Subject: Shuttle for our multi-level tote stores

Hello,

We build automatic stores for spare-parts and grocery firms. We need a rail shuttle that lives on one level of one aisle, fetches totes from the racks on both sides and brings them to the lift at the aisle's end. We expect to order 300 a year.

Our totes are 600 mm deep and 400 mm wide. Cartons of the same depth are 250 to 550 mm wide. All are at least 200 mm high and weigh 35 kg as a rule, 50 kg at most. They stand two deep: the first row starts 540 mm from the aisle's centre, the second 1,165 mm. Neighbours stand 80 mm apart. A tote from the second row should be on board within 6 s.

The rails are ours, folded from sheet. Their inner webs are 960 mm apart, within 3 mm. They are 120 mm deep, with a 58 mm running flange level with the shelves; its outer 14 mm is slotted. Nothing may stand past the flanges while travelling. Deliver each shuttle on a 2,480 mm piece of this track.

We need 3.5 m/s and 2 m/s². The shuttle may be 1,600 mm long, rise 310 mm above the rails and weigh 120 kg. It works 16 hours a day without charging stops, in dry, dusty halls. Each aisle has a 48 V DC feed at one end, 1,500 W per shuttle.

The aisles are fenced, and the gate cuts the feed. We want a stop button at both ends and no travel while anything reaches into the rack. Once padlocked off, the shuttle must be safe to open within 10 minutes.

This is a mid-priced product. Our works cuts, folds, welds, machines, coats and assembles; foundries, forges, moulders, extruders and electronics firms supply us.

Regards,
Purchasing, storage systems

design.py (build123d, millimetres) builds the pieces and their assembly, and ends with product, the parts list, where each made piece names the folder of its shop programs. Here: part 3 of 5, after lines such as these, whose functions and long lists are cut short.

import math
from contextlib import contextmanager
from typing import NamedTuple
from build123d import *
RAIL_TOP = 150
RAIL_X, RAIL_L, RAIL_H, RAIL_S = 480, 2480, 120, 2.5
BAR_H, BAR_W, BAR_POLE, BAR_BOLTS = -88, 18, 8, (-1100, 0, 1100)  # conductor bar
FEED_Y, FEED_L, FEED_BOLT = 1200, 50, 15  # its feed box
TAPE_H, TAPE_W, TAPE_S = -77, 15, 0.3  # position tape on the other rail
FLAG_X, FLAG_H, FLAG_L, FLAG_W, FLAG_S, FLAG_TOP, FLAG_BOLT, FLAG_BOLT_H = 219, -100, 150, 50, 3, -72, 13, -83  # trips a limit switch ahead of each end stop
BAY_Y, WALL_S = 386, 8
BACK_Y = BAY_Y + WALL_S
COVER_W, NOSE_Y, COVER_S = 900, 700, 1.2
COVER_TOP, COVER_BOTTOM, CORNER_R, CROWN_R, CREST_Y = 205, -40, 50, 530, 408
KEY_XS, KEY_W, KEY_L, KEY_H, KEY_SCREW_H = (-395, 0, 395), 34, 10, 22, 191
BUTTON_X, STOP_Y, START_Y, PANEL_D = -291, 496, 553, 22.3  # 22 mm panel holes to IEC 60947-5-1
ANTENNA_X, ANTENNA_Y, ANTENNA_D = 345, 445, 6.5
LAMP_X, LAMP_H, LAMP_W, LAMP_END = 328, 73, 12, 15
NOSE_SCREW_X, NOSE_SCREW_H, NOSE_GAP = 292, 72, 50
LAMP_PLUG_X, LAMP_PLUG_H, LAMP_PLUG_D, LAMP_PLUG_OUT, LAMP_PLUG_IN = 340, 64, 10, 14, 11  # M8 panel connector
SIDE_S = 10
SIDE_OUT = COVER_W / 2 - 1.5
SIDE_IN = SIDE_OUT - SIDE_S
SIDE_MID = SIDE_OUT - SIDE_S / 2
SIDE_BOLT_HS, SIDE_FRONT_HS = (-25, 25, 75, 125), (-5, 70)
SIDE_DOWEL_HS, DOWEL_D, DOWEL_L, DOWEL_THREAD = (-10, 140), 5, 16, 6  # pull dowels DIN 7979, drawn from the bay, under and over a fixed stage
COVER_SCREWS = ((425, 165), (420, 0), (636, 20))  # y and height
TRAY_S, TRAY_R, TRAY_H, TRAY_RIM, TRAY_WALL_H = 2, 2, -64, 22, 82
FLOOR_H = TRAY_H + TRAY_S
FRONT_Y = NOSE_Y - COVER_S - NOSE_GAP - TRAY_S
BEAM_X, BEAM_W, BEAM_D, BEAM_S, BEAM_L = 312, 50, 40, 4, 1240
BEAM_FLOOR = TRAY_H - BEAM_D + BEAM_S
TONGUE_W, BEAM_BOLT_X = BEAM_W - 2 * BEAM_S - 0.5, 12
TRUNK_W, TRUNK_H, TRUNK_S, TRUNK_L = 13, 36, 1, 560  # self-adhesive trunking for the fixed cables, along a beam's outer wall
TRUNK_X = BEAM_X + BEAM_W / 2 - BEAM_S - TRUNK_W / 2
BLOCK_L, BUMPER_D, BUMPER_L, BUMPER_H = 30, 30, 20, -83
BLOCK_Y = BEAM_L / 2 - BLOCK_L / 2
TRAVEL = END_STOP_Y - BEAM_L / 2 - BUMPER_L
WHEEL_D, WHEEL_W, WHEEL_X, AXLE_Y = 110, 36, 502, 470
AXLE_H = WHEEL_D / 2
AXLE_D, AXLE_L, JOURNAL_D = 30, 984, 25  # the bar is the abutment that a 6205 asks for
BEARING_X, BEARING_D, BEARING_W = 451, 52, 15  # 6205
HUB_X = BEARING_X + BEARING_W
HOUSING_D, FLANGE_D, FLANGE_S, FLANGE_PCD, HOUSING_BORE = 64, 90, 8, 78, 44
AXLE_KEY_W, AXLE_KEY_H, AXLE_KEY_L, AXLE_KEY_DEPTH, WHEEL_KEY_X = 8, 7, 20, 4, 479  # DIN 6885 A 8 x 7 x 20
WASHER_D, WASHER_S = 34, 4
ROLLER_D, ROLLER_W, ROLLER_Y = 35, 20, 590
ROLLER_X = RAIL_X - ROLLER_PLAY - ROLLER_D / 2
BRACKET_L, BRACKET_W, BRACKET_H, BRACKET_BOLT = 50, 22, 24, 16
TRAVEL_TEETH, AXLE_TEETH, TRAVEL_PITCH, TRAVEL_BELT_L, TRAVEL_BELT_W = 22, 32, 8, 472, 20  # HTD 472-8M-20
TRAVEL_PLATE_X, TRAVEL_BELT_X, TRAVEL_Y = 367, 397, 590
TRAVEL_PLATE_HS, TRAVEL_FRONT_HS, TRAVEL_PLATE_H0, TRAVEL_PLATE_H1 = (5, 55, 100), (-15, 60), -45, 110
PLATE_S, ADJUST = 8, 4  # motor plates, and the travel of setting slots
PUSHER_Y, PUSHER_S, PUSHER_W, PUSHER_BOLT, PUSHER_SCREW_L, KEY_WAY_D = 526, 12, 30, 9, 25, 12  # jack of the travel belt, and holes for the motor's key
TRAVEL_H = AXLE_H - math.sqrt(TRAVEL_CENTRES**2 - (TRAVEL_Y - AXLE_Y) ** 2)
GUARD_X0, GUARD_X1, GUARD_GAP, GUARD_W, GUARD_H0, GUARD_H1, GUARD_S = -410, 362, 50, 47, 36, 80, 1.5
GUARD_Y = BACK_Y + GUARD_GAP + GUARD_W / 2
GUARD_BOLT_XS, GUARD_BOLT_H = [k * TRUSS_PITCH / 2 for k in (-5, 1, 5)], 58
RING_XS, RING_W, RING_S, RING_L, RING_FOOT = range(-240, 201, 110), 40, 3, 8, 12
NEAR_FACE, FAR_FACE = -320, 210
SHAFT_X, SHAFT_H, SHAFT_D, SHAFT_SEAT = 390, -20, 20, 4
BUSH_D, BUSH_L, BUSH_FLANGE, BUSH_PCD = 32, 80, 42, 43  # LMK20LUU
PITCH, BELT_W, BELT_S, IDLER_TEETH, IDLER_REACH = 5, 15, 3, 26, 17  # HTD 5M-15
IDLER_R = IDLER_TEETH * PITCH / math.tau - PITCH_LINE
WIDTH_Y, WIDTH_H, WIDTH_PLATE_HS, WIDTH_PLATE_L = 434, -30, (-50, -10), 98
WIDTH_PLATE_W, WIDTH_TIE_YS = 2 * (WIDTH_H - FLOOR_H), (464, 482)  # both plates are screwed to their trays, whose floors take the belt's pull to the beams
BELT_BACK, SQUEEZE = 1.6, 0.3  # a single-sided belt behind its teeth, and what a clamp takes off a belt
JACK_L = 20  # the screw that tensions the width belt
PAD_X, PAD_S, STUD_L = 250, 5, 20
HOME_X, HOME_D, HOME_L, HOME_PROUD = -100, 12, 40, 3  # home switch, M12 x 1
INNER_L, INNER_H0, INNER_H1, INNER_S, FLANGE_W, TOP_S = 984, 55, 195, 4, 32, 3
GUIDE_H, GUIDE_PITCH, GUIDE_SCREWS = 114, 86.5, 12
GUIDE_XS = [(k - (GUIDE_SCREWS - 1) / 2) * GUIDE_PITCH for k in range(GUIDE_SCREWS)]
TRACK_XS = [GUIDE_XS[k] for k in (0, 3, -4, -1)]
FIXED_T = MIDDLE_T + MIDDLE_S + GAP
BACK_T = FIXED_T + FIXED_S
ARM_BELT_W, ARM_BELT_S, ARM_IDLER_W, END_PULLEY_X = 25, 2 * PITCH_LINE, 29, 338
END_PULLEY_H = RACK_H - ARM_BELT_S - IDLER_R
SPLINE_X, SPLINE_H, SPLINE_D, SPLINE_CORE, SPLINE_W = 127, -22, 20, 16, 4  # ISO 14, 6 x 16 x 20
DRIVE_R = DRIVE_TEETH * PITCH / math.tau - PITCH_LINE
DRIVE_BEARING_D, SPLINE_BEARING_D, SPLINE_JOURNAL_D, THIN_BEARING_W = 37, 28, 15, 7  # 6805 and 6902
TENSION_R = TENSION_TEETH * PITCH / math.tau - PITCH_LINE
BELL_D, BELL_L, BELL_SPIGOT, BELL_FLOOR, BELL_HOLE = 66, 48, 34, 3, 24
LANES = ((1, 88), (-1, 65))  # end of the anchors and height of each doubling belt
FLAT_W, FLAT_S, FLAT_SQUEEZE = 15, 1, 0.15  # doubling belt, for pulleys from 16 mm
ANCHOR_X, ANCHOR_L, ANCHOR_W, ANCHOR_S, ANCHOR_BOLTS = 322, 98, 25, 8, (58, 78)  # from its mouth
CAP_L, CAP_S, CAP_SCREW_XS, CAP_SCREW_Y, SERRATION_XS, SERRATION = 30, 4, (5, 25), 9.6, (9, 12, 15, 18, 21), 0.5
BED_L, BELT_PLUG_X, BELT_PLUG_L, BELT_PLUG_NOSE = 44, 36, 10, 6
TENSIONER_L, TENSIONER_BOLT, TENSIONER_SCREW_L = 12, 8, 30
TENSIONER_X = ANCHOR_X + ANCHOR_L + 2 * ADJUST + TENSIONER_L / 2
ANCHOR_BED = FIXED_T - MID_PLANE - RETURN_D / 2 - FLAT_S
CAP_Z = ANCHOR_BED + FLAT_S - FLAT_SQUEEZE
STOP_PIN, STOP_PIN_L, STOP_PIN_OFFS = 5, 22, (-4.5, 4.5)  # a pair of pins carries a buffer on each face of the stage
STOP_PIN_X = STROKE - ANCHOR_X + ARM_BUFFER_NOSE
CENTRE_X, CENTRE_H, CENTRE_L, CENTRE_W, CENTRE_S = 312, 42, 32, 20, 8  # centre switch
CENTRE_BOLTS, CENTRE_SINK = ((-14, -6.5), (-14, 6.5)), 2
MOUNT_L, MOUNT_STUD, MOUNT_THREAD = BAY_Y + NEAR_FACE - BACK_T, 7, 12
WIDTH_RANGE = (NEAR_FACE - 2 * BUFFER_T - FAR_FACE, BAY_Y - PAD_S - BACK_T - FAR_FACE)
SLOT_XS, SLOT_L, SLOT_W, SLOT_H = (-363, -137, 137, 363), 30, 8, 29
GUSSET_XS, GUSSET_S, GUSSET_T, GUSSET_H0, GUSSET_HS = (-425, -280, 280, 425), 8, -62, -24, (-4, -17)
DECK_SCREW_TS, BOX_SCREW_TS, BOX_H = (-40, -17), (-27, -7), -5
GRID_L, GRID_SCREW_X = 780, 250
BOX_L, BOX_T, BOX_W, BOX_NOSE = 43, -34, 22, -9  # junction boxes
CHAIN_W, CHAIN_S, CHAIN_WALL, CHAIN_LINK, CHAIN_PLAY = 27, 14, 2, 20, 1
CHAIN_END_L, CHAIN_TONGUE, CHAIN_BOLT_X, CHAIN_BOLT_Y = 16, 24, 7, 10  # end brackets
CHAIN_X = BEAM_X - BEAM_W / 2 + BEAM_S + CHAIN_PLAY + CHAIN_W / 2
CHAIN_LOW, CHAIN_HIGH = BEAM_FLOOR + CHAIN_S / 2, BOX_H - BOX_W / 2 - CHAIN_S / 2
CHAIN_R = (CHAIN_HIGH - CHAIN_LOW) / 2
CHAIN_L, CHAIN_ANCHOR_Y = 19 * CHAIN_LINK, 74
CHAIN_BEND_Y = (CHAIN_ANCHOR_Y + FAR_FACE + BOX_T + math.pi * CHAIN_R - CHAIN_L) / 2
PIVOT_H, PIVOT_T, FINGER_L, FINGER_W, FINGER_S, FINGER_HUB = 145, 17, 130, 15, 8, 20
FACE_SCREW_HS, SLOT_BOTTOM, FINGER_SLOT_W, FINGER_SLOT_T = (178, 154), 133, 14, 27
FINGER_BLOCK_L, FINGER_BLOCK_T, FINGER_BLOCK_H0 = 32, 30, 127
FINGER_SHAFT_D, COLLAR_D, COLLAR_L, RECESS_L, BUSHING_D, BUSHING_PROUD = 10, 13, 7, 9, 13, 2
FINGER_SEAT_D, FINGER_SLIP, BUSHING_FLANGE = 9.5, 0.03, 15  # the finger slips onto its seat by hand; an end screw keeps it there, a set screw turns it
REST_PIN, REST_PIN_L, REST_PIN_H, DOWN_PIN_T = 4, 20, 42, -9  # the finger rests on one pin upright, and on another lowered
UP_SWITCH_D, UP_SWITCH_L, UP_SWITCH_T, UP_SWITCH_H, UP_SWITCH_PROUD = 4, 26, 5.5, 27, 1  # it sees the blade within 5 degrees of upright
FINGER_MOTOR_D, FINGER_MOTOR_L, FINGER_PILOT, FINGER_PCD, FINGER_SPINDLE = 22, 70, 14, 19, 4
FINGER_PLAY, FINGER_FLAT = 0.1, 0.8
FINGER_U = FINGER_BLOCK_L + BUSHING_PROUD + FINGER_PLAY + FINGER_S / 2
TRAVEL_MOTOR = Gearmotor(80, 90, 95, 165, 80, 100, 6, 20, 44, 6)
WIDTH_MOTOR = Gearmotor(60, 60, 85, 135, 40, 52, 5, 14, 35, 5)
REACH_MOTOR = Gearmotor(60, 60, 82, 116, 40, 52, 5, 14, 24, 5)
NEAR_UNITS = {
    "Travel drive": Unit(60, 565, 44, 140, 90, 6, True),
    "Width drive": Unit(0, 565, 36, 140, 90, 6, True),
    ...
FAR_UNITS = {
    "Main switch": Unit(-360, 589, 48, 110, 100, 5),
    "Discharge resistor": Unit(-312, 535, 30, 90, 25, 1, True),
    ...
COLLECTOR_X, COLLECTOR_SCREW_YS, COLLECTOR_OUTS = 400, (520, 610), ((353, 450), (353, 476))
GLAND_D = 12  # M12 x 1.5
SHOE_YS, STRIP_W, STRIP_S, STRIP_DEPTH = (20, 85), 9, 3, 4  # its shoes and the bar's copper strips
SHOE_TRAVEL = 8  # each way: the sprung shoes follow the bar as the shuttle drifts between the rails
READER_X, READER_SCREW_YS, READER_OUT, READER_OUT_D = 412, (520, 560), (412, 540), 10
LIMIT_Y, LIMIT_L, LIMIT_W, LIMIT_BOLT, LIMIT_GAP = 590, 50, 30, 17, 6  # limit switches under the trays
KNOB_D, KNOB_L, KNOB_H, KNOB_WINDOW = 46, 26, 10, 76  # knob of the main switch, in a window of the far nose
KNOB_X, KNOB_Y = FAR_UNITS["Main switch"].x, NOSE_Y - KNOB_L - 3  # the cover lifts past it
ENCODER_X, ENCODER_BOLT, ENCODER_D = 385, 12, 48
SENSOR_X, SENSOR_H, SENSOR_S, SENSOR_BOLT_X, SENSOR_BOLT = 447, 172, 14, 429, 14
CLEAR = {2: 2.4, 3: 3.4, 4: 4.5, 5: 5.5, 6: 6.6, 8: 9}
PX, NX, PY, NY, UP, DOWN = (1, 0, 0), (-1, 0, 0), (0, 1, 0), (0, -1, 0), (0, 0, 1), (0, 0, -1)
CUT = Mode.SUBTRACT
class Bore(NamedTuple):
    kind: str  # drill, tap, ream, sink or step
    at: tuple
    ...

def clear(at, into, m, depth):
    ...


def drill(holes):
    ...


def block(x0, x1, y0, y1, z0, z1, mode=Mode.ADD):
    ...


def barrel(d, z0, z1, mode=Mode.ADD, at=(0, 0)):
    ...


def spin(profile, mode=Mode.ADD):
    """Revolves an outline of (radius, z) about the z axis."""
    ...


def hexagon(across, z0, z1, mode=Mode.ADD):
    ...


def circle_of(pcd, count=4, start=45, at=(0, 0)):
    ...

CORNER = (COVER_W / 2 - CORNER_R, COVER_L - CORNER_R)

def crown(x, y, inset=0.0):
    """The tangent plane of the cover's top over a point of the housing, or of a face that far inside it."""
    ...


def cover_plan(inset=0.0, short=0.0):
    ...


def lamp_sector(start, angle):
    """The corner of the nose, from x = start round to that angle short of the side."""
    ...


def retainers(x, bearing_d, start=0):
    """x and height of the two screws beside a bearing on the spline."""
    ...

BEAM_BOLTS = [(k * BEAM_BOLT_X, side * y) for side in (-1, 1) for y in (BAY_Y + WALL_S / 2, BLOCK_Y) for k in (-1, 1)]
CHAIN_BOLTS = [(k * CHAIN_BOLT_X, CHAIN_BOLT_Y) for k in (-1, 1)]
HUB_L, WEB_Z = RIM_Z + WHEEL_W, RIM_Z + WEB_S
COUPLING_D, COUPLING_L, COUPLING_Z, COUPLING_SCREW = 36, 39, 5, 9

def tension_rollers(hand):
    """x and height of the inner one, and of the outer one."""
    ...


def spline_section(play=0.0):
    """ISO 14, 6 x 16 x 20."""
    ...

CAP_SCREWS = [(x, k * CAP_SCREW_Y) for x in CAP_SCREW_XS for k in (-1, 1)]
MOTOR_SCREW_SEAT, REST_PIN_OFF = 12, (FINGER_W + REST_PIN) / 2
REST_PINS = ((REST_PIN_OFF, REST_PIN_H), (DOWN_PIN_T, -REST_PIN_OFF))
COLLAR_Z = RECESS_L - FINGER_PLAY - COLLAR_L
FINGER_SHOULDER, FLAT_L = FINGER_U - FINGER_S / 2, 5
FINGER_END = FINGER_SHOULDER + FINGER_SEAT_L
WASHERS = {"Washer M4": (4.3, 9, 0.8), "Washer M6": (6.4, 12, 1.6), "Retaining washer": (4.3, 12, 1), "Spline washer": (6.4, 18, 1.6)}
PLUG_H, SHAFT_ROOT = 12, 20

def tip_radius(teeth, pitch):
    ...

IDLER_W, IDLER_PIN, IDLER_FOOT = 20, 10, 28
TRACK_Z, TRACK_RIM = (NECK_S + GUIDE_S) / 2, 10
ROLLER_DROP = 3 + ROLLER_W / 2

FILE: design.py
def make_roller_stud():
    low, high = -ROLLER_DROP - ROLLER_W / 2 - 0.05, -ROLLER_DROP + ROLLER_W / 2 + 0.05
    with BuildPart() as stud:
        spin([(0, 16), (4, 16), (4, 0), (7, 0), (7, high), (IDLER_PIN / 2 - 0.02, high), (IDLER_PIN / 2 - 0.02, low), (7, low), (7, low - 3), (0, low - 3)])
        hexagon(5, low - 3, low + 2, CUT)
    return stud.part


def make_guide_roller():
    with BuildPart() as roller:
        barrel(ROLLER_D, -ROLLER_W / 2, ROLLER_W / 2)
        fillet(roller.edges().filter_by(GeomType.CIRCLE), 2)
        barrel(IDLER_PIN, -ROLLER_W, ROLLER_W, CUT)
    return roller.part


def make_belt(wheels, width, thickness=BELT_S):  # its teeth are left off
    """A closed belt about z = 0, anticlockwise round wheels (x, y, radius); a negative radius lies outside the loop."""
    def loop(off):
        rounds = [(Vector(x, y), r + off if r > 0 else r - thickness + off) for x, y, r in wheels]
        runs = []
        for (a, ra), (b, rb) in zip(rounds, rounds[1:] + rounds[:1]):
            out = (b - a).normalized().rotate(Axis.Z, -math.degrees(math.acos((ra - rb) / (b - a).length)))
            runs.append((a + out * ra, b + out * rb))
        edges = []
        for (start, end), (after, _) in zip(runs, runs[1:] + runs[:1]):
            edges += [Edge.make_line(start, end), Edge.make_tangent_arc(end, (end - start).normalized(), after)]
        return Wire(edges)

    with BuildPart() as belt:
        extrude(Face(loop(thickness), [loop(0)]), width / 2, both=True)
    return belt.part


def make_travel_belt():
    return make_belt([(AXLE_Y, AXLE_H, tip_radius(AXLE_TEETH, TRAVEL_PITCH)), (TRAVEL_Y, TRAVEL_H, tip_radius(TRAVEL_TEETH, TRAVEL_PITCH))], TRAVEL_BELT_W)


def make_width_belt():  # an open belt, whose ends meet in the jaw; drawn closed
    return make_belt([(-WIDTH_Y, 0, IDLER_R), (WIDTH_Y, 0, IDLER_R)], BELT_W, BELT_BACK)


def make_telescope_belt(hand):
    left, right = [(*p, TENSION_R) for p in sorted(tension_rollers(hand))]
    wheels = [(END_PULLEY_X, END_PULLEY_H, IDLER_R), (-END_PULLEY_X, END_PULLEY_H, IDLER_R), left, (hand * SPLINE_X, SPLINE_H, -DRIVE_R), right]
    return make_belt(wheels, ARM_BELT_W, ARM_BELT_S)


SPLINE_Y0, SPLINE_THREAD = BACK_Y + COUPLING_Z + 17, 16
SPLINE_L = SPLINE_Y0 + BAY_Y
SPLINE_END = SPLINE_L + THIN_BEARING_W - 0.3


def make_spline_shaft():
    """An end screw clamps the far bearing on its journal, against the ends of the splines; that bearing locates the shaft."""
    root, journal = SPLINE_CORE / 2 - 0.5, SPLINE_JOURNAL_D / 2
    with BuildPart() as shaft:
        extrude(spline_section(0.06), SPLINE_L)
        spin([(root, 0), (SPLINE_D, 0), (SPLINE_D, SPLINE_D - root)], CUT)
        spin([(SPLINE_D / 2 - 1, SPLINE_L), (SPLINE_D / 2 + 1, SPLINE_L), (SPLINE_D / 2 + 1, SPLINE_L - 2)], CUT)
        spin([(0, SPLINE_L), (journal, SPLINE_L), (journal, SPLINE_END - 0.5), (journal - 0.5, SPLINE_END), (0, SPLINE_END)])
        barrel(6, SPLINE_END - SPLINE_THREAD, SPLINE_END, CUT)
    return shaft.part


def make_arm_spacer():
    with BuildPart() as spacer:
        hexagon(13, 0, MOUNT_L)
        barrel(6, -MOUNT_STUD, 0)
        barrel(6, MOUNT_L - MOUNT_THREAD, MOUNT_L, CUT)
    return spacer.part


def make_coupling():
    with BuildPart() as coupling:
        barrel(COUPLING_D, 0, COUPLING_L)
        extrude(spline_section(), 17, mode=CUT)
        barrel(REACH_MOTOR.shaft, 17, COUPLING_L, CUT)
        block(0, REACH_MOTOR.shaft / 2 + 2.3, -REACH_MOTOR.key / 2, REACH_MOTOR.key / 2, 18, COUPLING_L, CUT)
        drill([Bore("drill", (0, COUPLING_D / 2, z), NY, 5, COUPLING_D / 2) for z in (COUPLING_SCREW, COUPLING_L - COUPLING_SCREW)])
    return coupling.part


BUSH_SEAT = 3


def make_linear_bushing():
    with BuildPart() as bushing:
        with BuildSketch() as flange:
            Rectangle(BUSH_FLANGE, BUSH_FLANGE)
            chamfer(flange.vertices(), 2)
        extrude(amount=8)
        barrel(BUSH_D, 0, BUSH_L)
        chamfer(bushing.edges().sort_by(Axis.Z)[-1], 1)
        barrel(SHAFT_D + 0.02, 0, BUSH_L, CUT)
        drill([Bore("step", (*p, 8), DOWN, CLEAR[5], 8, head=9.2, head_depth=8 - BUSH_SEAT) for p in circle_of(BUSH_PCD)])
    return bushing.part


def make_finger_bushing():
    end = FINGER_BLOCK_L + BUSHING_PROUD
    with BuildPart() as bushing:
        barrel(BUSHING_D + 0.04, RECESS_L, end)  # s7
        barrel(BUSHING_FLANGE, FINGER_BLOCK_L, end)
        barrel(FINGER_SHAFT_D + 0.02, RECESS_L, end, CUT)
    return bushing.part


def make_up_switch():
    with BuildPart() as switch:
        barrel(UP_SWITCH_D, -UP_SWITCH_L, 0)
    return switch.part


def make_finger_motor():
    r = FINGER_MOTOR_D / 2
    with BuildPart() as case:
        spin([(2.02, 1.5), (FINGER_PILOT / 2 - 0.02, 1.5), (FINGER_PILOT / 2 - 0.02, 0), (r, 0), (r, -29), (r - 1, -29), (r - 1, -31), (r, -31), (r, -61), (r - 1.5, -61),
              (r - 1.5, -FINGER_MOTOR_L), (0, -FINGER_MOTOR_L), (0, -9), (4.1, -9), (4.1, -4.95), (2.02, -4.95)])
        for k in (-1, 1):
            barrel(2, -5, 0, CUT, (k * FINGER_PCD / 2, 0))
    return case.part


def make_finger_spindle():
    with BuildPart() as spindle:
        barrel(FINGER_SPINDLE - 0.01, -5, 11)
        barrel(8, -8.95, -5)
        block(-3, -1.5, -3, 3, 2, 11, CUT)
    return spindle.part


def make_unit(unit):
    with BuildPart() as case:
        block(-unit.wide / 2, unit.wide / 2, -unit.long / 2, unit.long / 2, 0, unit.high)
        if unit.fins:
            with BuildSketch(Plane.XY.offset(3)):
                with Locations((unit.wide / 2, 0)), GridLocations(0, 14, 1, int(unit.long // 14) - 1):
                    Rectangle(14, 9)
            extrude(amount=unit.high, mode=CUT)
        with BuildSketch(Plane.XY.offset(unit.high)):
            with Locations(*[(0, unit.plug(k)) for k in range(unit.plugs)]):
                Rectangle(16, 10)
        extrude(amount=PLUG_H)
        for y in unit.screws():
            barrel(4, 0, 9, CUT, (0, y))
    return case.part


def make_main_switch():
    """Its neck reaches through the tray's front wall."""
    unit = FAR_UNITS["Main switch"]
    with BuildPart() as switch:
        add(make_unit(unit))
        with BuildSketch(Plane.XZ.offset(unit.y - KNOB_Y)):
            with Locations((0, KNOB_H - FLOOR_H)):
                Circle(KNOB_D / 2)
        extrude(amount=KNOB_Y - unit.y - unit.long / 2)
    return switch.part


def make_main_knob():
    with BuildPart() as knob:
        barrel(KNOB_D, -KNOB_L / 2, 0)
        block(-4, 4, 1 - KNOB_D / 2, KNOB_D / 2 - 1, -KNOB_L, -KNOB_L / 2)
        drill([Bore("drill", (4, 0, 6.5 - KNOB_L), NX, 7, 8)])  # for a padlock
    return knob.part


def make_limit_switch():
    with BuildPart() as switch:
        block(-LIMIT_W / 2, LIMIT_W / 2, -LIMIT_L / 2, LIMIT_L / 2, FLAG_H + LIMIT_GAP - TRAY_H, 0)
        drill([Bore("drill", (0, k * LIMIT_BOLT, 0), DOWN, 4, 9) for k in (-1, 1)])
    return switch.part


def make_position_tape():
    with BuildPart() as tape:
        block(-TAPE_S, 0, -RAIL_L / 2, RAIL_L / 2, -TAPE_W / 2, TAPE_W / 2)
    return tape.part


def make_trunking():
    with BuildPart() as trunking:
        with BuildSketch(Plane.XZ):
            Rectangle(TRUNK_W, TRUNK_H)
            Rectangle(TRUNK_W - 2 * TRUNK_S, TRUNK_H - 2 * TRUNK_S, mode=CUT)
        extrude(amount=TRUNK_L / 2, both=True)
    return trunking.part


def make_cable_ring():
    """Its origin is under the screw in its foot. Cables are laid in through the slit, and tied."""
    outside = RING_W + 2 * RING_S
    with BuildPart() as ring:
        with BuildSketch(Plane.YZ.offset(-RING_FOOT)):
            with Locations((0, outside / 2)):
                RectangleRounded(outside, outside, 2 * RING_S)
                RectangleRounded(RING_W, RING_W, RING_S, mode=CUT)
            with Locations((0, outside)):
                Rectangle(RING_S, 4 * RING_S, rotation=30, mode=CUT)
        extrude(amount=RING_L / 2, both=True)
        block(-RING_FOOT, RING_FOOT / 2, -RING_L, RING_L, 0, RING_S)
        drill([clear((0, 0, RING_S), DOWN, 4, RING_S)])
    return ring.part


def chain_section():
    with BuildSketch() as section:
        Rectangle(CHAIN_W, CHAIN_S)
        Rectangle(CHAIN_W - 3 * CHAIN_WALL, CHAIN_S - 2 * CHAIN_WALL, mode=CUT)
    return section.sketch


def make_cable_chain():
    """The chain's bend, about the x axis. Its straight runs change in length, and are drawn as the cables that they carry"""
    links = round(math.pi * CHAIN_R / CHAIN_LINK)
    with BuildPart() as chain:
        revolve(Plane.XZ * Pos(0, CHAIN_R) * chain_section(), Axis.X, 180)
        with BuildSketch(Plane.YZ):
            with PolarLocations(CHAIN_R, links, 90 + 90 / links, 180):
                Rectangle(2 * CHAIN_S, CHAIN_LINK / 2)
        extrude(amount=CHAIN_W / 2 - 1.5 * CHAIN_WALL, both=True, mode=CUT)
    return chain.part


def make_chain_bracket():
    """The end link lies toward -y; the cables are tied to the comb on its tongue."""
    with BuildPart() as bracket:
        extrude(Plane.XZ * Pos(0, CHAIN_S / 2) * chain_section(), CHAIN_END_L, dir=NY)
        block(-CHAIN_W / 2, CHAIN_W / 2, 0, CHAIN_TONGUE, 0, CHAIN_WALL)
        for x in (-CHAIN_BOLT_X / 2, CHAIN_BOLT_X / 2):
            block(x - 1, x + 1, CHAIN_TONGUE - 7, CHAIN_TONGUE, 0, CHAIN_WALL, CUT)
        drill([clear((*p, 0), UP, 3, CHAIN_WALL) for p in CHAIN_BOLTS])
    return bracket.part


BAR_END = FEED_Y - FEED_L / 2 - 10


def make_conductor_bar():
    strip = make_conductor_strip()
    with BuildPart() as bar:
        block(0, BAR_W, 10 - RAIL_L / 2, BAR_END, -2 * BAR_POLE, 2 * BAR_POLE)
        for z in (-BAR_POLE, BAR_POLE):
            block(BAR_W - STRIP_DEPTH, BAR_W, -RAIL_L, RAIL_L, z - 3.5, z + 3.5, CUT)
            add(Pos(BAR_W - STRIP_DEPTH, 0, z) * strip, mode=CUT)
        drill([Bore("drill", (0, y, 0), PX, 4, 11) for y in BAR_BOLTS])
    return bar.part


def make_conductor_strip():
    with BuildPart() as strip:
        block(-STRIP_S, 0, 10 - RAIL_L / 2, BAR_END, -STRIP_W / 2, STRIP_W / 2)
        block(-STRIP_S, -STRIP_S / 2, -10, 10, -STRIP_W, STRIP_W, CUT)  # the fixed point, from which it expands both ways
    return strip.part


def make_feed_box():
    with BuildPart() as box:
        block(0, BAR_W + 8, -FEED_L / 2, FEED_L / 2, -2.5 * BAR_POLE, 2.5 * BAR_POLE)
        drill([Bore("drill", (0, k * FEED_BOLT, 0), PX, 4, 11) for k in (-1, 1)] + [Bore("drill", (BAR_W / 2 + 4, FEED_L / 2, k * BAR_POLE), NY, 10, 12) for k in (-1, 1)])
    return box.part


def make_gland():
    r = GLAND_D / 2
    with BuildPart() as gland:
        hexagon(15, 0, 3.5)
        spin([(0, -8), (r, -8), (r, 5.5), (8.4, 5.5), (8.4, 16), (r, 22), (0, 22)])
        barrel(6.5, -8, 22, CUT)
    return gland.part


def make_lamp_plug():
    with BuildPart() as plug:
        hexagon(13, 0, 3)
        barrel(LAMP_PLUG_D, -LAMP_PLUG_IN, 0)
        barrel(8, 3, LAMP_PLUG_OUT)
    return plug.part


def make_doubling_belt():
    """The end that lies in an anchor. The run between two anchors moves with three stages, and is drawn with the cables"""
    with BuildPart() as end:
        block(0, BELT_PLUG_X - BELT_PLUG_L / 2, -FLAT_W / 2, FLAT_W / 2, ANCHOR_BED, CAP_Z)
    return end.part


def make_belt_plug():
    """It is moulded on the belt's end, behind the clamp; its lead leaves by the nose, through the anchor."""
    with BuildPart() as plug:
        block(BELT_PLUG_X - BELT_PLUG_L / 2, BELT_PLUG_X + BELT_PLUG_L / 2, -FLAT_W / 2 - 2, FLAT_W / 2 + 2, ANCHOR_BED, ANCHOR_S + 1)
        barrel(BELT_PLUG_NOSE, 0.5, ANCHOR_BED, at=(BELT_PLUG_X, 0))
    return plug.part


HOLDER_X, CARRIER_W = 20, 10
CARRIER_X = HOLDER_X + SHOE_TRAVEL


def make_collector_shoes():  # their springs are inside the holder
    """Two shoes on one carrier, for one pole."""
    reach = RAIL_X - BAR_W + STRIP_DEPTH - COLLECTOR_X
    with BuildPart() as shoes:
        block(CARRIER_X, CARRIER_X + CARRIER_W, 0, SHOE_YS[1] + 6, -3, 3)
        for y in SHOE_YS:
            block(HOLDER_X, reach - 12, y - 6, y + 6, -2.5, 2.5)
            block(reach - 12, reach, y - 22, y + 22, -3, 3)
    return shoes.part


def make_collector():
    """The insulating holder, which hangs under the tray."""
    with BuildPart() as collector:
        block(-58, HOLDER_X, -30, 155, -10, 0)
        block(-12, HOLDER_X, -20, 100, BAR_H - TRAY_H - 13, -10)
        for y in COLLECTOR_SCREW_YS:
            barrel(4, -9, 0, CUT, (0, y - COLLECTOR_SCREW_YS[0]))
    return collector.part


def make_rail_reader():
    span = READER_SCREW_YS[1] - READER_SCREW_YS[0]
    with BuildPart() as reader:
        block(-14, 22, -8, span + 8, -28, 0)
        drill([Bore("drill", (22, y, TAPE_H - TRAY_H), NX, 9, 2) for y in (8, span - 8)] + [Bore("drill", (0, y, 0), DOWN, 4, 9) for y in (0, span)])
    return reader.part


ENCODER_L = AXLE_Y - BACK_Y - ENCODER_D / 2 - 0.8


def make_encoder_head():
    with BuildPart() as head:
        block(-8, 8, 0, 10, -18, 18)
        block(-7, 7, 10, ENCODER_L, -7, 7)
        drill([Bore("drill", (0, 0, k * ENCODER_BOLT), PY, 4, 10) for k in (-1, 1)])
    return head.part


def make_encoder_ring():
    with BuildPart() as ring:
        barrel(ENCODER_D, -7, 7)
        barrel(AXLE_D + 0.02, -7, 7, CUT)
        drill([Bore("drill", (-ENCODER_D / 2, 0, 0), PX, 5, ENCODER_D / 2)])
    return ring.part


def make_slot_sensor():
    """Looks out of its +x end, into the rack."""
    bolt = SENSOR_BOLT_X - SENSOR_X
    with BuildPart() as sensor:
        with BuildSketch(Plane.XY.offset(-SENSOR_S / 2)):
            RectangleRounded(50, 45, 4)
        extrude(amount=SENSOR_S)
        drill([clear((bolt, k * SENSOR_BOLT, SENSOR_S / 2), DOWN, 4, SENSOR_S) for k in (-1, 1)] + [Bore("drill", (25, k * 9, 0), NX, 10, 1.5) for k in (-1, 1)])
    return sensor.part


def make_home_switch():
    with BuildPart() as switch:
        barrel(HOME_D, -HOME_L, 0)
    return switch.part


def make_centre_switch():
    with BuildPart() as switch:
        block(CENTRE_W / 2 - CENTRE_L, CENTRE_W / 2, -CENTRE_W / 2, CENTRE_W / 2, 0, CENTRE_S)
        drill([Bore("step", (*p, CENTRE_S), DOWN, CLEAR[3], CENTRE_S, head=6, head_depth=CENTRE_SINK) for p in CENTRE_BOLTS])
    return switch.part


GRID_W, GRID_S = 20, 8


def make_light_grid():
    with BuildPart() as grid:
        block(-GRID_L / 2, GRID_L / 2, 0, GRID_S, -GRID_W / 2, GRID_W / 2)
        drill([Bore("drill", (k * GRID_SCREW_X, 0, 0), PY, 3, 7) for k in (-1, 1)] + [Bore("drill", (x, 0, 0), PY, 6, 1) for x in SLOT_XS])
    return grid.part


BOX_X = GUSSET_XS[2] + (GUSSET_S + BOX_L) / 2  # the chain is centred under it
BOX_THREADS = ([Bore("drill", (side * BOX_L / 2, t, 0), (-side, 0, 0), 4, 10) for side in (-1, 1) for t in BOX_SCREW_TS]
               + [Bore("drill", (x, BOX_T + y, -BOX_W / 2), UP, 3, 6) for x, y in CHAIN_BOLTS])


def make_junction_box():
    with BuildPart() as box:
        block(-BOX_L / 2, BOX_L / 2, BOX_T, 0, -BOX_W / 2, BOX_W / 2)
        block(-BOX_L / 2, BOX_L / 2, BOX_NOSE, 0, -BOX_W / 2 - CHAIN_S, -BOX_W / 2)  # sockets for the chain's cables
        drill(BOX_THREADS)
    return box.part


BUTTON_L = 42


def make_button_body(collar, height):
    with BuildPart() as body:
        spin([(0, height), (collar / 2 - 1.5, height), (collar / 2, height - 1.5), (collar / 2, 0), (11, 0), (11, -16), (9.5, -16), (9.5, -BUTTON_L), (0, -BUTTON_L)])
        spin([(8, height), (8.7, height), (8.7, height - 1), (8, height - 1)], CUT)
    return body.part


def make_stop_knob():
    with BuildPart() as knob:
        barrel(15, 0, 6)
        barrel(30, 6, 17)
        fillet(knob.edges().sort_by(Axis.Z)[-1], 6)
    return knob.part


def make_antenna():
    with BuildPart() as antenna:
        spin([(0, 30), (3, 30), (4, 28), (5, 6), (5.5, 0), (3, 0), (3, -9), (0, -9)])
    return antenna.part


LAMP_S = 7


def make_lamp():
    """A side-emitting LED strip in white silicone, behind the window of a nose corner; its origin is the corner's centre."""
    lens = (cover_plan() - cover_plan(COVER_S)) & lamp_sector(LAMP_X + 0.4, LAMP_END + 0.5)
    body = (cover_plan(COVER_S) - cover_plan(COVER_S + LAMP_S)) & lamp_sector(LAMP_X - 6, LAMP_END - 5)
    with BuildPart() as lamp:
        extrude(Pos(-CORNER[0], -CORNER[1]) * body, LAMP_W / 2 + 4, both=True)
        extrude(Pos(-CORNER[0], -CORNER[1]) * lens, LAMP_W / 2 - 0.3, both=True)
    return lamp.part


# ======== Fitting: every copy with its place and body, in the order of assembly
# Screws in tapped metal are set with medium threadlocker. Those behind an arm that are turned in service have hexagon heads, for a spanner from the side.
places, bodies, joins, joints, couples, stops, cables = {}, {"track": []}, [], [], [], [], []
benches = [[]]


def on(origin, z_dir=UP, x_dir=None):
    return Plane(origin, x_dir=x_dir, z_dir=z_dir).location


def numbers(vector):
    return [round(v, 3) for v in vector]


class Station:
    """A frame on one body, in which pieces are placed."""

    def __init__(self, frame, body):
        self.frame, self.body = frame, body

    def of(self, body, frame=Pos()):
        return Station(self.frame * frame, body)

    def point(self, p):
        return numbers((self.frame * Pos(*p)).position)

    def way(self, v):
        return numbers((self.frame * Pos(*v)).position - self.frame.position)

    def copy(self, piece, place):
        places.setdefault(piece, []).append(self.frame * place)
        name = f"{piece}-{len(places[piece])}"
        bodies.setdefault(self.body, []).append(name)
        return name

    def step(self, names, way=None, travel=0, **how):
        benches[-1].append({"put": names, **({"from": self.way(way), "travel": travel} if way else {}), **how})

    def put(self, piece, place, way=None, travel=0, **how):
        """One copy, or a list of them, in one step; way is the side that they come from."""
        names = [self.copy(piece, p) for p in (place if isinstance(place, list) else [place])]
        self.step(names, way, travel, **how)
        return names if isinstance(place, list) else names[0]

    def screws(self, kind, m, length, seats, way, washer=None):
        if washer:
            self.put(washer, [on(p, way) for p in seats], way, 5)
            seats = [Vector(p) + Vector(way) * WASHERS[washer][2] for p in seats]
        return self.put(f"{kind} screw M{m}x{length}", [on(p, way) for p in seats], way, length + 2)

    @contextmanager
    def group(self, name, way=None, travel=0):
        benches.append([])
        yield
        steps = benches.pop()
        benches[-1].append({"group": name, "steps": steps})
        self.step(["@" + name], way, travel)

    def joint(self, name, kind, at, axis, travel=None, **more):
        """A joint on this body, whose moving body takes its name."""
        joints.append({"name": name, "type": kind, "on": self.body, "moves": name, "at": self.point(at), "axis": self.way(axis), **({"range": travel} if travel else {}), **more})
        return self.of(name)

    def route(self, d, corners, bend=3.2):
        """Points of a cable along corners, which are rounded to its bend radius."""
        corners = [Vector(c) for c in corners]
        ways = [(b - a).normalized() for a, b in zip(corners, corners[1:])]
        stations = [(corners[0], ways[0])]
        for corner, before, after in zip(corners[1:], ways, ways[1:]):
            lead = bend * d * math.tan(math.radians(before.get_angle(after)) / 2)
            stations += [(corner - before * lead, before), (corner + after * lead, after)]
        stations.append((corners[-1], ways[-1]))
        kept = [s for s, last in zip(stations, [None] + stations) if not last or (s[0] - last[0]).length > 0.5]
        return [[self.body, self.point(p), self.way(v)] for p, v in kept]

    def lead(self, d, corners, finish="black rubber"):
        cable(d, self.route(d, corners), finish)


def cable(d, through, finish="black rubber"):
    cables.append({"d": d, "finish": finish, "through": through})


def backward(through):
    return [[body, p, [-v for v in way]] for body, p, way in reversed(through)]


DATUM = Pos(0, 0, RAIL_TOP)
TURNED = Rot(0, 0, 180)
track = Station(DATUM, "track")
shuttle = track.joint("travel", "slide", (0, 0, 0), PY, [-TRAVEL, TRAVEL])  # in use the whole aisle; here, between the stops of this piece of it
carriage = shuttle.joint("width", "slide", (0, FAR_FACE + FIXED_T, SHAFT_H), PY, list(WIDTH_RANGE))
near_end, far_end = shuttle.of("travel", TURNED), shuttle
near_arm, far_arm = shuttle.of("travel", Pos(0, NEAR_FACE, 0) * TURNED), carriage.of("width", Pos(0, FAR_FACE, 0))
SIDES = (-1, 1)


def upright(t):
    """Place of a plate whose back lies at y = t and whose face looks toward -y."""
    return on((0, t, 0), NY, PX)


def bearing(station, moving, name, place, way, travel):
    rings = [moving.copy(name + " inner ring", place), station.copy(name + " outer ring", place)]
    station.step(rings, way, travel)
    return rings


def idler(station, joint, wheel, base, axis, way=None, travel=30):
    """A bought idler, whose wheel turns on its stud."""
    place = on(base, axis)
    moving = station.joint(joint, "hinge", base, axis)
    parts = [station.copy(wheel + " stud", place), moving.copy(wheel, place * Pos(0, 0, IDLER_REACH))]
    station.step(parts, way or axis, travel)
    return parts[1]


def fit_side(end, tag, side, way):
    out = (side, 0, 0)
    with end.group(f"{tag} side {side:+}", way, 130):
        end.put("Side plate", on((side * SIDE_MID - SIDE_S / 2, AXLE_Y, AXLE_H), PX, PY))
        housing = end.put("Bearing housing", on((side * SIDE_IN, AXLE_Y, AXLE_H), out, PY), (-side, 0, 0), 40)
        # For a new travel belt, wheel and side plate slide off along the axle; the housing and its bearing stay on it.
        end.screws("Hex", 6, 16, [(side * (SIDE_IN - FLANGE_S), y, h) for y, h in circle_of(FLANGE_PCD, at=(AXLE_Y, AXLE_H))], (-side, 0, 0))
        end.put("Roller bracket", on((side * SIDE_OUT, ROLLER_Y, COVER_BOTTOM), UP, out), out, 20)
        end.screws("Cap", 5, 30, [(side * (SIDE_OUT + BRACKET_W), ROLLER_Y + k * BRACKET_BOLT, COVER_BOTTOM + BRACKET_H / 2) for k in SIDES], out)
        at = (side * ROLLER_X, ROLLER_Y, COVER_BOTTOM)
        name = f"{tag} guide roller {side:+}"
        parts = [end.copy("Guide roller stud", on(at)), end.joint(name, "hinge", at, UP).copy("Guide roller", on(at, UP, out) * Pos(0, 0, -ROLLER_DROP))]
        end.step(parts, DOWN, 20)
    dowels = end.put("Dowel", [on((side * SIDE_MID, BAY_Y, h), PY) for h in SIDE_DOWEL_HS], NY, DOWEL_L + 2)
    joins.extend([dowel, f"{tag.capitalize()} bulkhead-1", "press"] for dowel in dowels)
    end.screws("Hex", 5, 20, [(side * SIDE_MID, BAY_Y, h) for h in SIDE_BOLT_HS], NY)
    return housing


def rail_under(end, side):
    return "Rail-1" if end.point((side, 0, 0))[0] < 0 else "Rail-2"


def fit_wheel(end, axle, tag, side, shaft, housing):
    out = (side, 0, 0)
    inner, outer = bearing(end, axle, "Axle bearing", on((side * BEARING_X, AXLE_Y, AXLE_H), out), out, 60)
    joins.extend([[inner, shaft, "press"], [outer, housing, "press"]])
    axle.put("Key", on((side * WHEEL_KEY_X, AXLE_Y, AXLE_H + JOURNAL_D / 2 - AXLE_KEY_DEPTH), UP, PX), UP, 10)
    with end.group(f"{tag} wheel {side:+}", out, 45):
        hub = axle.put("Wheel hub", on((side * HUB_X, AXLE_Y, AXLE_H), out, UP))
        tread = axle.put("Tread", on((side * WHEEL_X, AXLE_Y, AXLE_H), out, UP), out, 45)  # moulded on the knurled rim, not pushed on
    joins.append([tread, hub, "overmould"])
    axle.put("End washer", on((side * (HUB_X + WEB_Z), AXLE_Y, AXLE_H), out), out, 45)
    axle.screws("Cap", 8, 20, [(side * (HUB_X + WEB_Z + WASHER_S), AXLE_Y, AXLE_H)], out)
    return tread


def width_plate(end, piece):
    return end.put(piece, on((IDLER_REACH, BACK_Y, WIDTH_H), PX, PY))

def fit_near_drives(end):
    with end.group("width drive", PY, 40):
        width_plate(end, "Width motor plate")
        face = IDLER_REACH + PLATE_S
        turning = end.joint("width pulley", "hinge", (0, WIDTH_Y, WIDTH_H), NX)
        place = on((face, WIDTH_Y, WIDTH_H), NX, NY)
        parts = [end.copy("Width gearmotor", place), turning.copy("Width gearmotor shaft", place)]
        end.step(parts, PX, 45)
        end.screws("Cap", 5, 16, [(IDLER_REACH, y, h) for y, h in circle_of(WIDTH_MOTOR.pcd, at=(WIDTH_Y, WIDTH_H))], NX)
        turning.put("Width pulley", on((0, WIDTH_Y, WIDTH_H), NX, NY), NX, 30)
        turning.screws("Set", 4, 10, [(0, WIDTH_Y + WIDTH_MOTOR.shaft / 2 + 10, WIDTH_H)], PY)
    end.screws("Button", 5, 20, [(IDLER_REACH + PLATE_S / 2, BAY_Y, h) for h in WIDTH_PLATE_HS], NY)

    spline = end.joint("spline", "hinge", (-SPLINE_X, BACK_Y, SPLINE_H), NY)
    along = lambda z, way=PY, x_dir=NX: on((-SPLINE_X, BACK_Y + z, SPLINE_H), way, x_dir)
    with end.group("telescope drive", PY, 20):
        end.step([end.copy("Telescope gearmotor", along(BELL_L, NY, PX)), spline.copy("Telescope gearmotor shaft", along(BELL_L, NY, NX))])
        spline.put("Coupling", along(COUPLING_Z), NY, 30)
        spline.screws("Set", 5, 10, [(-SPLINE_X, BACK_Y + COUPLING_Z + COUPLING_L - COUPLING_SCREW, SPLINE_H + REACH_MOTOR.shaft / 2 + 10)], UP)
        end.put("Bell", along(0), NY, 55)
    end.screws("Hex", 5, 65, [(x, BAY_Y, h) for x, h in circle_of(REACH_MOTOR.pcd, at=(-SPLINE_X, SPLINE_H))], NY)

    with end.group("travel drive", PY, 40):
        end.put("Travel motor plate", on((TRAVEL_PLATE_X, BACK_Y, 0), PX, PY))
        turning = end.joint("travel pulley", "hinge", (TRAVEL_BELT_X, TRAVEL_Y, TRAVEL_H), PX)
        place = on((TRAVEL_PLATE_X, TRAVEL_Y, TRAVEL_H), PX, PY)
        end.step([end.copy("Travel gearmotor", place), turning.copy("Travel gearmotor shaft", place)], NX, 50)
        end.screws("Cap", 6, 16, [(TRAVEL_PLATE_X + PLATE_S, y, h) for y, h in circle_of(TRAVEL_MOTOR.pcd, at=(TRAVEL_Y, TRAVEL_H))], PX)
        end.put("Jack block", on((TRAVEL_PLATE_X, PUSHER_Y, TRAVEL_H), NX, PY), NX, 15)
        end.screws("Button", 4, 16, [(TRAVEL_PLATE_X + PLATE_S, PUSHER_Y, TRAVEL_H + k * PUSHER_BOLT) for k in SIDES], PX)
        end.screws("Set", 6, PUSHER_SCREW_L, [(TRAVEL_PLATE_X - PUSHER_S / 2, TRAVEL_Y - TRAVEL_MOTOR.flange / 2 - PUSHER_SCREW_L, TRAVEL_H)], NY)
        turning.put("Motor pulley", on((TRAVEL_BELT_X, TRAVEL_Y, TRAVEL_H), PX, PY), PX, 35)
        turning.screws("Set", 5, 10, [(TRAVEL_BELT_X, TRAVEL_Y - TRAVEL_MOTOR.shaft / 2 - 10, TRAVEL_H)], NY)
    end.screws("Button", 5, 20, [(TRAVEL_PLATE_X + PLATE_S / 2, BAY_Y, h) for h in TRAVEL_PLATE_HS], NY)


def fit_far_fittings(end):
    with end.group("width idler", PY, 40):
        width_plate(end, "Idler plate")
        wheel = idler(end, "width idler", "Width idler", (IDLER_REACH, WIDTH_Y, WIDTH_H), NX)
        end.screws("Button", 6, 16, [(IDLER_REACH + PLATE_S, WIDTH_Y, WIDTH_H)], PX)
        end.put(f"Set screw M4x{JACK_L}", on((IDLER_REACH + PLATE_S / 2, WIDTH_Y - 3 - JACK_L, WIDTH_H), NY), NY, 40)  # jacks the idler's screw along its slot
    end.screws("Button", 5, 20, [(IDLER_REACH + PLATE_S / 2, BAY_Y, h) for h in WIDTH_PLATE_HS], NY)
    couples.append({"follows": "width idler", "drive": "width pulley", "between": [wheel, "Width pulley-1"], "belt": "Width belt-1"})
    rings = bearing(end, end.of("spline"), "Spline bearing", on((SPLINE_X, BAY_Y, SPLINE_H), PY), NY, 15)
    joins.append([rings[1], "Far bulkhead-1", "press"])
    end.screws("Button", 4, 8, [(x, BAY_Y, h) for x, h in retainers(SPLINE_X, SPLINE_BEARING_D, 90)], NY, "Retaining washer")
    joins.extend([pad, "Far bulkhead-1", "glue"] for pad in end.put("Stop pad", [on((side * PAD_X, BAY_Y, SHAFT_H), PY) for side in SIDES], NY, 10))
    end.put("Home switch", on((HOME_X, BAY_Y - HOME_PROUD, SHAFT_H), NY), PY, 15)
    end.put("Switch nut", on((HOME_X, BACK_Y, SHAFT_H), PY), PY, HOME_L)
    end.put("Encoder head", Pos(ENCODER_X, BACK_Y, AXLE_H), PY, 15)
    end.screws("Button", 4, 16, [(ENCODER_X, BAY_Y, AXLE_H + k * ENCODER_BOLT) for k in SIDES], NY)
    for side, piece in zip(SIDES, ("Slot scanner", "Slot sensor")):
        end.put(piece, on((side * SENSOR_X, BAY_Y - SENSOR_S / 2, SENSOR_H), NY, (side, 0, 0)), NY, 15)
        end.screws("Button", 4, 20, [(side * SENSOR_BOLT_X, BAY_Y - SENSOR_S, SENSOR_H + k * SENSOR_BOLT) for k in SIDES], NY)


def fit_guard(end, tag):
    with end.group(tag + " axle guard", UP, 170):
        guard = end.put("Axle guard", Pos(0, GUARD_Y, 0))
        nuts = end.put("Clinch nut", [on((x + RING_FOOT, GUARD_Y, GUARD_H1 - GUARD_S), DOWN) for x in RING_XS], DOWN, 5)
        end.put("Cable ring", [Pos(x + RING_FOOT, GUARD_Y, GUARD_H1) for x in RING_XS], UP, 10)
        end.screws("Button", 4, 8, [(x + RING_FOOT, GUARD_Y, GUARD_H1 + RING_S) for x in RING_XS], UP)
        end.put("Guard spacer", [on((x, BACK_Y, GUARD_BOLT_H), PY) for x in GUARD_BOLT_XS], NY, 10)
        end.screws("Button", 5, 10, [(x, BACK_Y + GUARD_GAP + GUARD_S, GUARD_BOLT_H) for x in GUARD_BOLT_XS], PY)
    joins.extend([nut, guard, "press"] for nut in nuts)
    end.screws("Hex", 5, 20, [(x, BAY_Y, GUARD_BOLT_H) for x in GUARD_BOLT_XS], NY)


def fit_chassis(end, near, way=None, travel=0):
    tag = "near" if near else "far"
    axle = end.joint("drive axle" if near else "idle axle", "hinge", (0, AXLE_Y, AXLE_H), PX)
    with end.group(tag + " chassis", way, travel):
        end.put("Near bulkhead" if near else "Far bulkhead", upright(BACK_Y))
        end.put("Cover key", [on((x, BACK_Y + KEY_L, COVER_TOP), NY, PX) for x in KEY_XS], PY, 15)
        end.screws("Button", 4, 16, [(x, BACK_Y + KEY_L, KEY_SCREW_H) for x in KEY_XS], PY)
        end.put("Cable ring", [on((side * BEAM_X, BACK_Y, GUARD_BOLT_H), PY, UP) for side in SIDES], PY, 15)
        end.screws("Button", 4, 10, [(side * BEAM_X, BACK_Y + RING_S, GUARD_BOLT_H) for side in SIDES], PY)
        if near:
            end.put("Guide shaft", [on((side * SHAFT_X, 0, SHAFT_H), PY) for side in SIDES], NY, 15)
            end.screws("Cap", 8, 20, [(side * SHAFT_X, BACK_Y, SHAFT_H) for side in SIDES], PY)
        fit_near_drives(end) if near else fit_far_fittings(end)
        housings = [fit_side(end, tag, -1, NX)]
        with end.group(tag + " axle", PX, AXLE_L):
            shaft = axle.put("Axle", on((0, AXLE_Y, AXLE_H), PX, UP))
            if near:
                axle.put("Key", on((TRAVEL_BELT_X, AXLE_Y, AXLE_H + AXLE_D / 2 - AXLE_KEY_DEPTH), UP, PX), UP, 10)
                axle.put("Axle pulley", on((TRAVEL_BELT_X, AXLE_Y, AXLE_H), PX, UP), PX, 130)
            else:
                axle.put("Encoder ring", on((ENCODER_X, AXLE_Y, AXLE_H), PX, UP), PX, 130)
            x, length = (TRAVEL_BELT_X, 10) if near else (ENCODER_X, 8)
            axle.screws("Set", 5, length, [(x, AXLE_Y, AXLE_H - AXLE_D / 2 - length)], DOWN)
        if near:
            end.put("Travel belt", on((TRAVEL_BELT_X, 0, 0), PX, PY), in_place="wound")  # endless; it slides on over the motor pulley, which has no flanges
        housings.append(fit_side(end, tag, 1, PX))
        treads = [fit_wheel(end, axle, tag, side, shaft, housing) for side, housing in zip(SIDES, housings)]
        fit_guard(end, tag)
    couples.append({"follows": axle.body, "drive": "travel", "between": [treads[0], rail_under(end, -1)], "friction": True})


def fit_tray(end, near):
    with end.group(("near" if near else "far") + " tray", DOWN, 170):
        end.put("Near tray" if near else "Far tray", Pos(0, BACK_Y, TRAY_H))
        end.put("Lamp plug", [on((side * LAMP_PLUG_X, FRONT_Y + TRAY_S, LAMP_PLUG_H), PY) for side in SIDES], PY, 15)
        end.put("Plug nut", [on((side * LAMP_PLUG_X, FRONT_Y, LAMP_PLUG_H), NY) for side in SIDES], NY, 15)
        x, ys = (COLLECTOR_X, COLLECTOR_SCREW_YS) if near else (READER_X, READER_SCREW_YS)
        shoes = [end.copy("Collector shoes", Pos(x, ys[0], BAR_H + k * BAR_POLE)) for k in SIDES if near]
        end.step([end.copy("Collector" if near else "Rail reader", Pos(x, ys[0], TRAY_H)), *shoes], DOWN, 20)
        if near:
            end.put("Gland", [Pos(*at, FLOOR_H) for at in COLLECTOR_OUTS], UP, 10)
            end.put("Gland nut", [on((*at, TRAY_H), DOWN, PY) for at in COLLECTOR_OUTS], DOWN, 10)
        end.screws("Button", 4, 10, [(x, y, FLOOR_H) for y in ys], UP)
        end.put("Limit switch", Pos(FLAG_X, LIMIT_Y, TRAY_H), DOWN, 20)
        end.screws("Button", 4, 10, [(FLAG_X, LIMIT_Y + k * LIMIT_BOLT, FLOOR_H) for k in SIDES], UP)
        end.put("Nose spacer", [on((side * NOSE_SCREW_X, FRONT_Y + TRAY_S, NOSE_SCREW_H), PY) for side in SIDES], PY, 15)
        end.screws("Button", 4, 8, [(side * NOSE_SCREW_X, FRONT_Y, NOSE_SCREW_H) for side in SIDES], NY)
        end.put("Beam block", [Pos(side * BEAM_X, BLOCK_Y, BEAM_FLOOR) for side in SIDES], DOWN, 20)
        end.screws("Button", 5, 10, [(side * BEAM_X + k * BEAM_BOLT_X, BLOCK_Y, FLOOR_H) for side in SIDES for k in SIDES], UP)
        end.put("Bumper", [on((side * BEAM_X, BEAM_L / 2, BUMPER_H), PY) for side in SIDES], PY, STUD_L + 2)
        for name, unit in (NEAR_UNITS if near else FAR_UNITS).items():
            place = Pos(unit.x, unit.y, FLOOR_H)
            if name == "Main switch":
                parts = [end.copy(name, place), end.copy("Main knob", on((KNOB_X, KNOB_Y, KNOB_H), NY, PX))]
                end.step(parts, path=[end.way((0, -NOSE_GAP - 5, 0)), [0, 0, 150]])
            else:
                end.put(name, place, UP, 30)
            end.screws("Button", 4, 10, [(unit.x, unit.y + y, TRAY_H) for y in unit.screws()], DOWN)
    seats = [(side * SIDE_MID, h) for side in SIDES for h in SIDE_FRONT_HS] + [(TRAVEL_PLATE_X + PLATE_S / 2, h) for h in TRAVEL_FRONT_HS if near]
    end.screws("Button", 4, 12, [(x, FRONT_Y + TRAY_S, h) for x, h in seats], PY)
    end.screws("Button", 5, 16, [(IDLER_REACH + PLATE_S / 2, y, TRAY_H) for y in WIDTH_TIE_YS], DOWN)  # the width belt is tensioned once trays and beams are on


def fit_beams():
    for side, name in zip(SIDES, ("left", "right")):
        with shuttle.group(name + " beam", DOWN, 45):
            beam = shuttle.put("Base beam", Pos(side * BEAM_X, 0, TRAY_H - BEAM_D) * Rot(0, 0, 90 - 90 * side))
            joins.append([shuttle.put("Trunking", Pos(side * TRUNK_X, 0, BEAM_FLOOR + TRUNK_H / 2), UP, 45), beam, "glue"])
            shuttle.put("Chain bracket", Pos(side * CHAIN_X, CHAIN_ANCHOR_Y, BEAM_FLOOR), UP, 45)
            shuttle.screws("Button", 3, 6, [(side * CHAIN_X + x, CHAIN_ANCHOR_Y + y, BEAM_FLOOR + CHAIN_WALL) for x, y in CHAIN_BOLTS], UP)
        shuttle.screws("Button", 5, 16, [(side * BEAM_X + x, y, TRAY_H - BEAM_D) for x, y in BEAM_BOLTS], DOWN)
        at = (side * CHAIN_X, CHAIN_BEND_Y, CHAIN_LOW + CHAIN_R)
        bend = shuttle.joint(name + " chain", "slide", at, PY, [limit / 2 for limit in WIDTH_RANGE], lifts_off=True)
        bend.put("Cable chain", Pos(*at), UP, 45)
        couples.append({"follows": bend.body, "drive": "width", "ratio": 0.5, "cable": True})


def fit_cover(end, near):
    tag, frame = "near" if near else "far", Pos(0, BACK_Y, 0)
    with end.group(tag + " cover", UP, 260):
        skirt = end.put("Cover skirt" if near else "Far cover skirt", frame)
        joins.append([end.put("Cover top", frame, UP, 20), skirt, "weld"])  # TIG, ground flush
        for side in SIDES:
            lamp = end.put("Lamp", Pos(side * CORNER[0], BACK_Y + CORNER[1], LAMP_H) * Rot(0, 90 - 90 * side, 0), (-0.3 * side, -1, 0), 15)
            joins.append([lamp, skirt, "glue"])
        for name, y in (("Stop button", STOP_Y), ("Start button", START_Y)):
            plane = crown(BUTTON_X, y)
            parts = [end.copy(name, plane.location)] + [end.copy("Stop knob", plane.location * Pos(0, 0, 8)) for _ in range(y == STOP_Y)]
            end.step(parts, plane.z_dir, 50)
            end.put("Panel nut", plane.location * Pos(0, 0, -COVER_S - 4.2), -plane.z_dir, 45)
        if not near:
            plane = crown(ANTENNA_X, ANTENNA_Y)
            end.put("Antenna", plane.location, plane.z_dir, 15)
            end.put("Antenna nut", plane.location * Pos(0, 0, -COVER_S - 3.23), -plane.z_dir, 12)
    end.screws("Button", 4, 8, [(side * NOSE_SCREW_X, NOSE_Y, NOSE_SCREW_H) for side in SIDES], PY)
    for side in SIDES:
        end.screws("Button", 4, 8, [(side * COVER_W / 2, y, h) for y, h in COVER_SCREWS], (side, 0, 0))


def fit_finger(inner, name, x):
    hand = 1 if abs(x) == x else -1
    out, flat, face = (hand, 0, 0), Vector(0, hand, 0), x - hand * FINGER_BLOCK_L / 2
    along = lambda u, x_dir=UP: on((face + hand * u, PIVOT_T, PIVOT_H), out, x_dir)
    finger = inner.joint(name, "hinge", (face, PIVOT_T, PIVOT_H), PX, [0, 90])  # in a gap under 226 the controller stops opposite fingers before they meet
    with inner.group(name, DOWN, 150):
        piece = inner.put("Right finger block" if hand > 0 else "Left finger block", Pos(face, PIVOT_T, PIVOT_H))
        joins.append([inner.put("Finger bushing", along(0), out, 30), piece, "press"])
        rests = inner.put("Rest pin", [on((face + hand * (FINGER_BLOCK_L - REST_PIN_L / 2), PIVOT_T + t, PIVOT_H + h), out) for t, h in REST_PINS], out, 15)
        switch = inner.put("Up switch", on((face + hand * (FINGER_BLOCK_L + UP_SWITCH_PROUD), PIVOT_T + UP_SWITCH_T, PIVOT_H + UP_SWITCH_H), out), out, 30)
        joins.extend([*[[rest, piece, "press"] for rest in rests], [switch, piece, "glue"]])
        with inner.group(name + " drive", (-hand, 0, 0), 50):
            motor = [inner.copy("Finger gearmotor", along(0)), finger.copy("Finger gearmotor shaft", along(0, -flat))]
            inner.step(motor)
            finger.put("Finger shaft", along(0, -flat), out, 15)
            finger.screws("Set", 3, 4, [(face + hand * (COLLAR_Z + COLLAR_L / 2), PIVOT_T + hand * 5.5, PIVOT_H)], flat)
        inner.put("Cap screw M2x16", [on((face + hand * MOTOR_SCREW_SEAT, PIVOT_T, PIVOT_H + k * FINGER_PCD / 2), out) for k in SIDES], out, 40)
        blade = finger.put("Finger", along(FINGER_SHOULDER), out, 15)
        finger.screws("Button", 4, 8, [(face + hand * FINGER_END, PIVOT_T, PIVOT_H)], out, "Retaining washer")
        finger.screws("Set", 4, 5, [(face + hand * FINGER_U, PIVOT_T + hand * (FINGER_SEAT_D / 2 - FINGER_FLAT + 5), PIVOT_H)], flat)
    inner.screws("Countersunk", 4, 10, [(x, 0, h) for h in FACE_SCREW_HS], NY)
    inner.screws("Countersunk", 3, 8, [(x, PIVOT_T, INNER_H1)], UP)
    stops.extend({"joint": name, "at": angle, "between": [blade, rest]} for angle, rest in zip((0, 90), rests))
    drives.append({"joint": name, "by": motor, "rated": 0.5, "peak": 1.2, "speed": 300})


def fit_arm_buffers(middle, pins, t, toward):
    """The two buffers on the middle stage's face at depth t, each pushed onto its pair of stop pins."""
    buffers = middle.put("Arm buffer", [on((-end * STOP_PIN_X, t, h), toward, (end, 0, 0)) for end, h in LANES], toward, 10)
    joins.extend([buffers[k // len(STOP_PIN_OFFS)], pin, "press"] for k, pin in enumerate(pins))
    return buffers


def fit_anchors(station, tag, t, toward):
    """The two belt anchors of a stage, on its plate at depth t. Gives their caps, which the arm buffers meet."""
    caps = []
    for end, h in LANES:
        out = (end, 0, 0)
        place = on((end * ANCHOR_X, t, h), toward, out)
        with station.group(f"{tag} anchor {end:+}", out, INNER_L / 2 - ANCHOR_X + 20):
            station.put("Anchor", place)
            station.step([station.copy("Doubling belt", place), station.copy("Belt plug", place)], toward, 10)
            caps.append(station.put("Anchor cap", place * Pos(0, 0, CAP_Z), toward, 10))
            station.put("Button screw M3x8", [place * Pos(*p, CAP_Z + CAP_S) for p in CAP_SCREWS], toward, 10)
        bolts = [end * (ANCHOR_X + x) for x in ANCHOR_BOLTS]
        if t == FIXED_T:
            station.screws("Hex", 4, 16, [(x, BACK_T, h) for x in bolts], PY, "Washer M4")
            station.put("Tension block", on((end * TENSIONER_X, t, h), toward, out), out, 80)
            station.screws("Countersunk", 4, 16, [(end * TENSIONER_X, BACK_T, h + k * TENSIONER_BOLT) for k in SIDES], PY)
            station.screws("Cap", 4, TENSIONER_SCREW_L, [(end * (TENSIONER_X + TENSIONER_L / 2), t - ANCHOR_S / 2, h)], out)
        else:
            station.screws("Countersunk", 4, 8, [(x, 0, h) for x in bolts], NY)
    return caps


def fit_guide(station, tag, t, toward, thickness, length):
    """A guide rail and its track rollers, on a plate of that thickness, whose face is at depth t."""
    station.put("Guide rail", on((0, t, GUIDE_H), toward, PX), toward, 15)
    for k, x in enumerate(TRACK_XS, 1):
        place = on((x, t, GUIDE_H), toward)
        rolling = station.joint(f"{tag} track roller {k}", "hinge", (x, t, GUIDE_H), toward)
        station.step([station.copy("Track roller stud", place), rolling.copy("Track roller", place * Pos(0, 0, TRACK_Z))], toward, 15)
    station.screws("Countersunk", 4, length, [Vector(x, t, GUIDE_H) - Vector(toward) * thickness for x in GUIDE_XS], -Vector(toward))
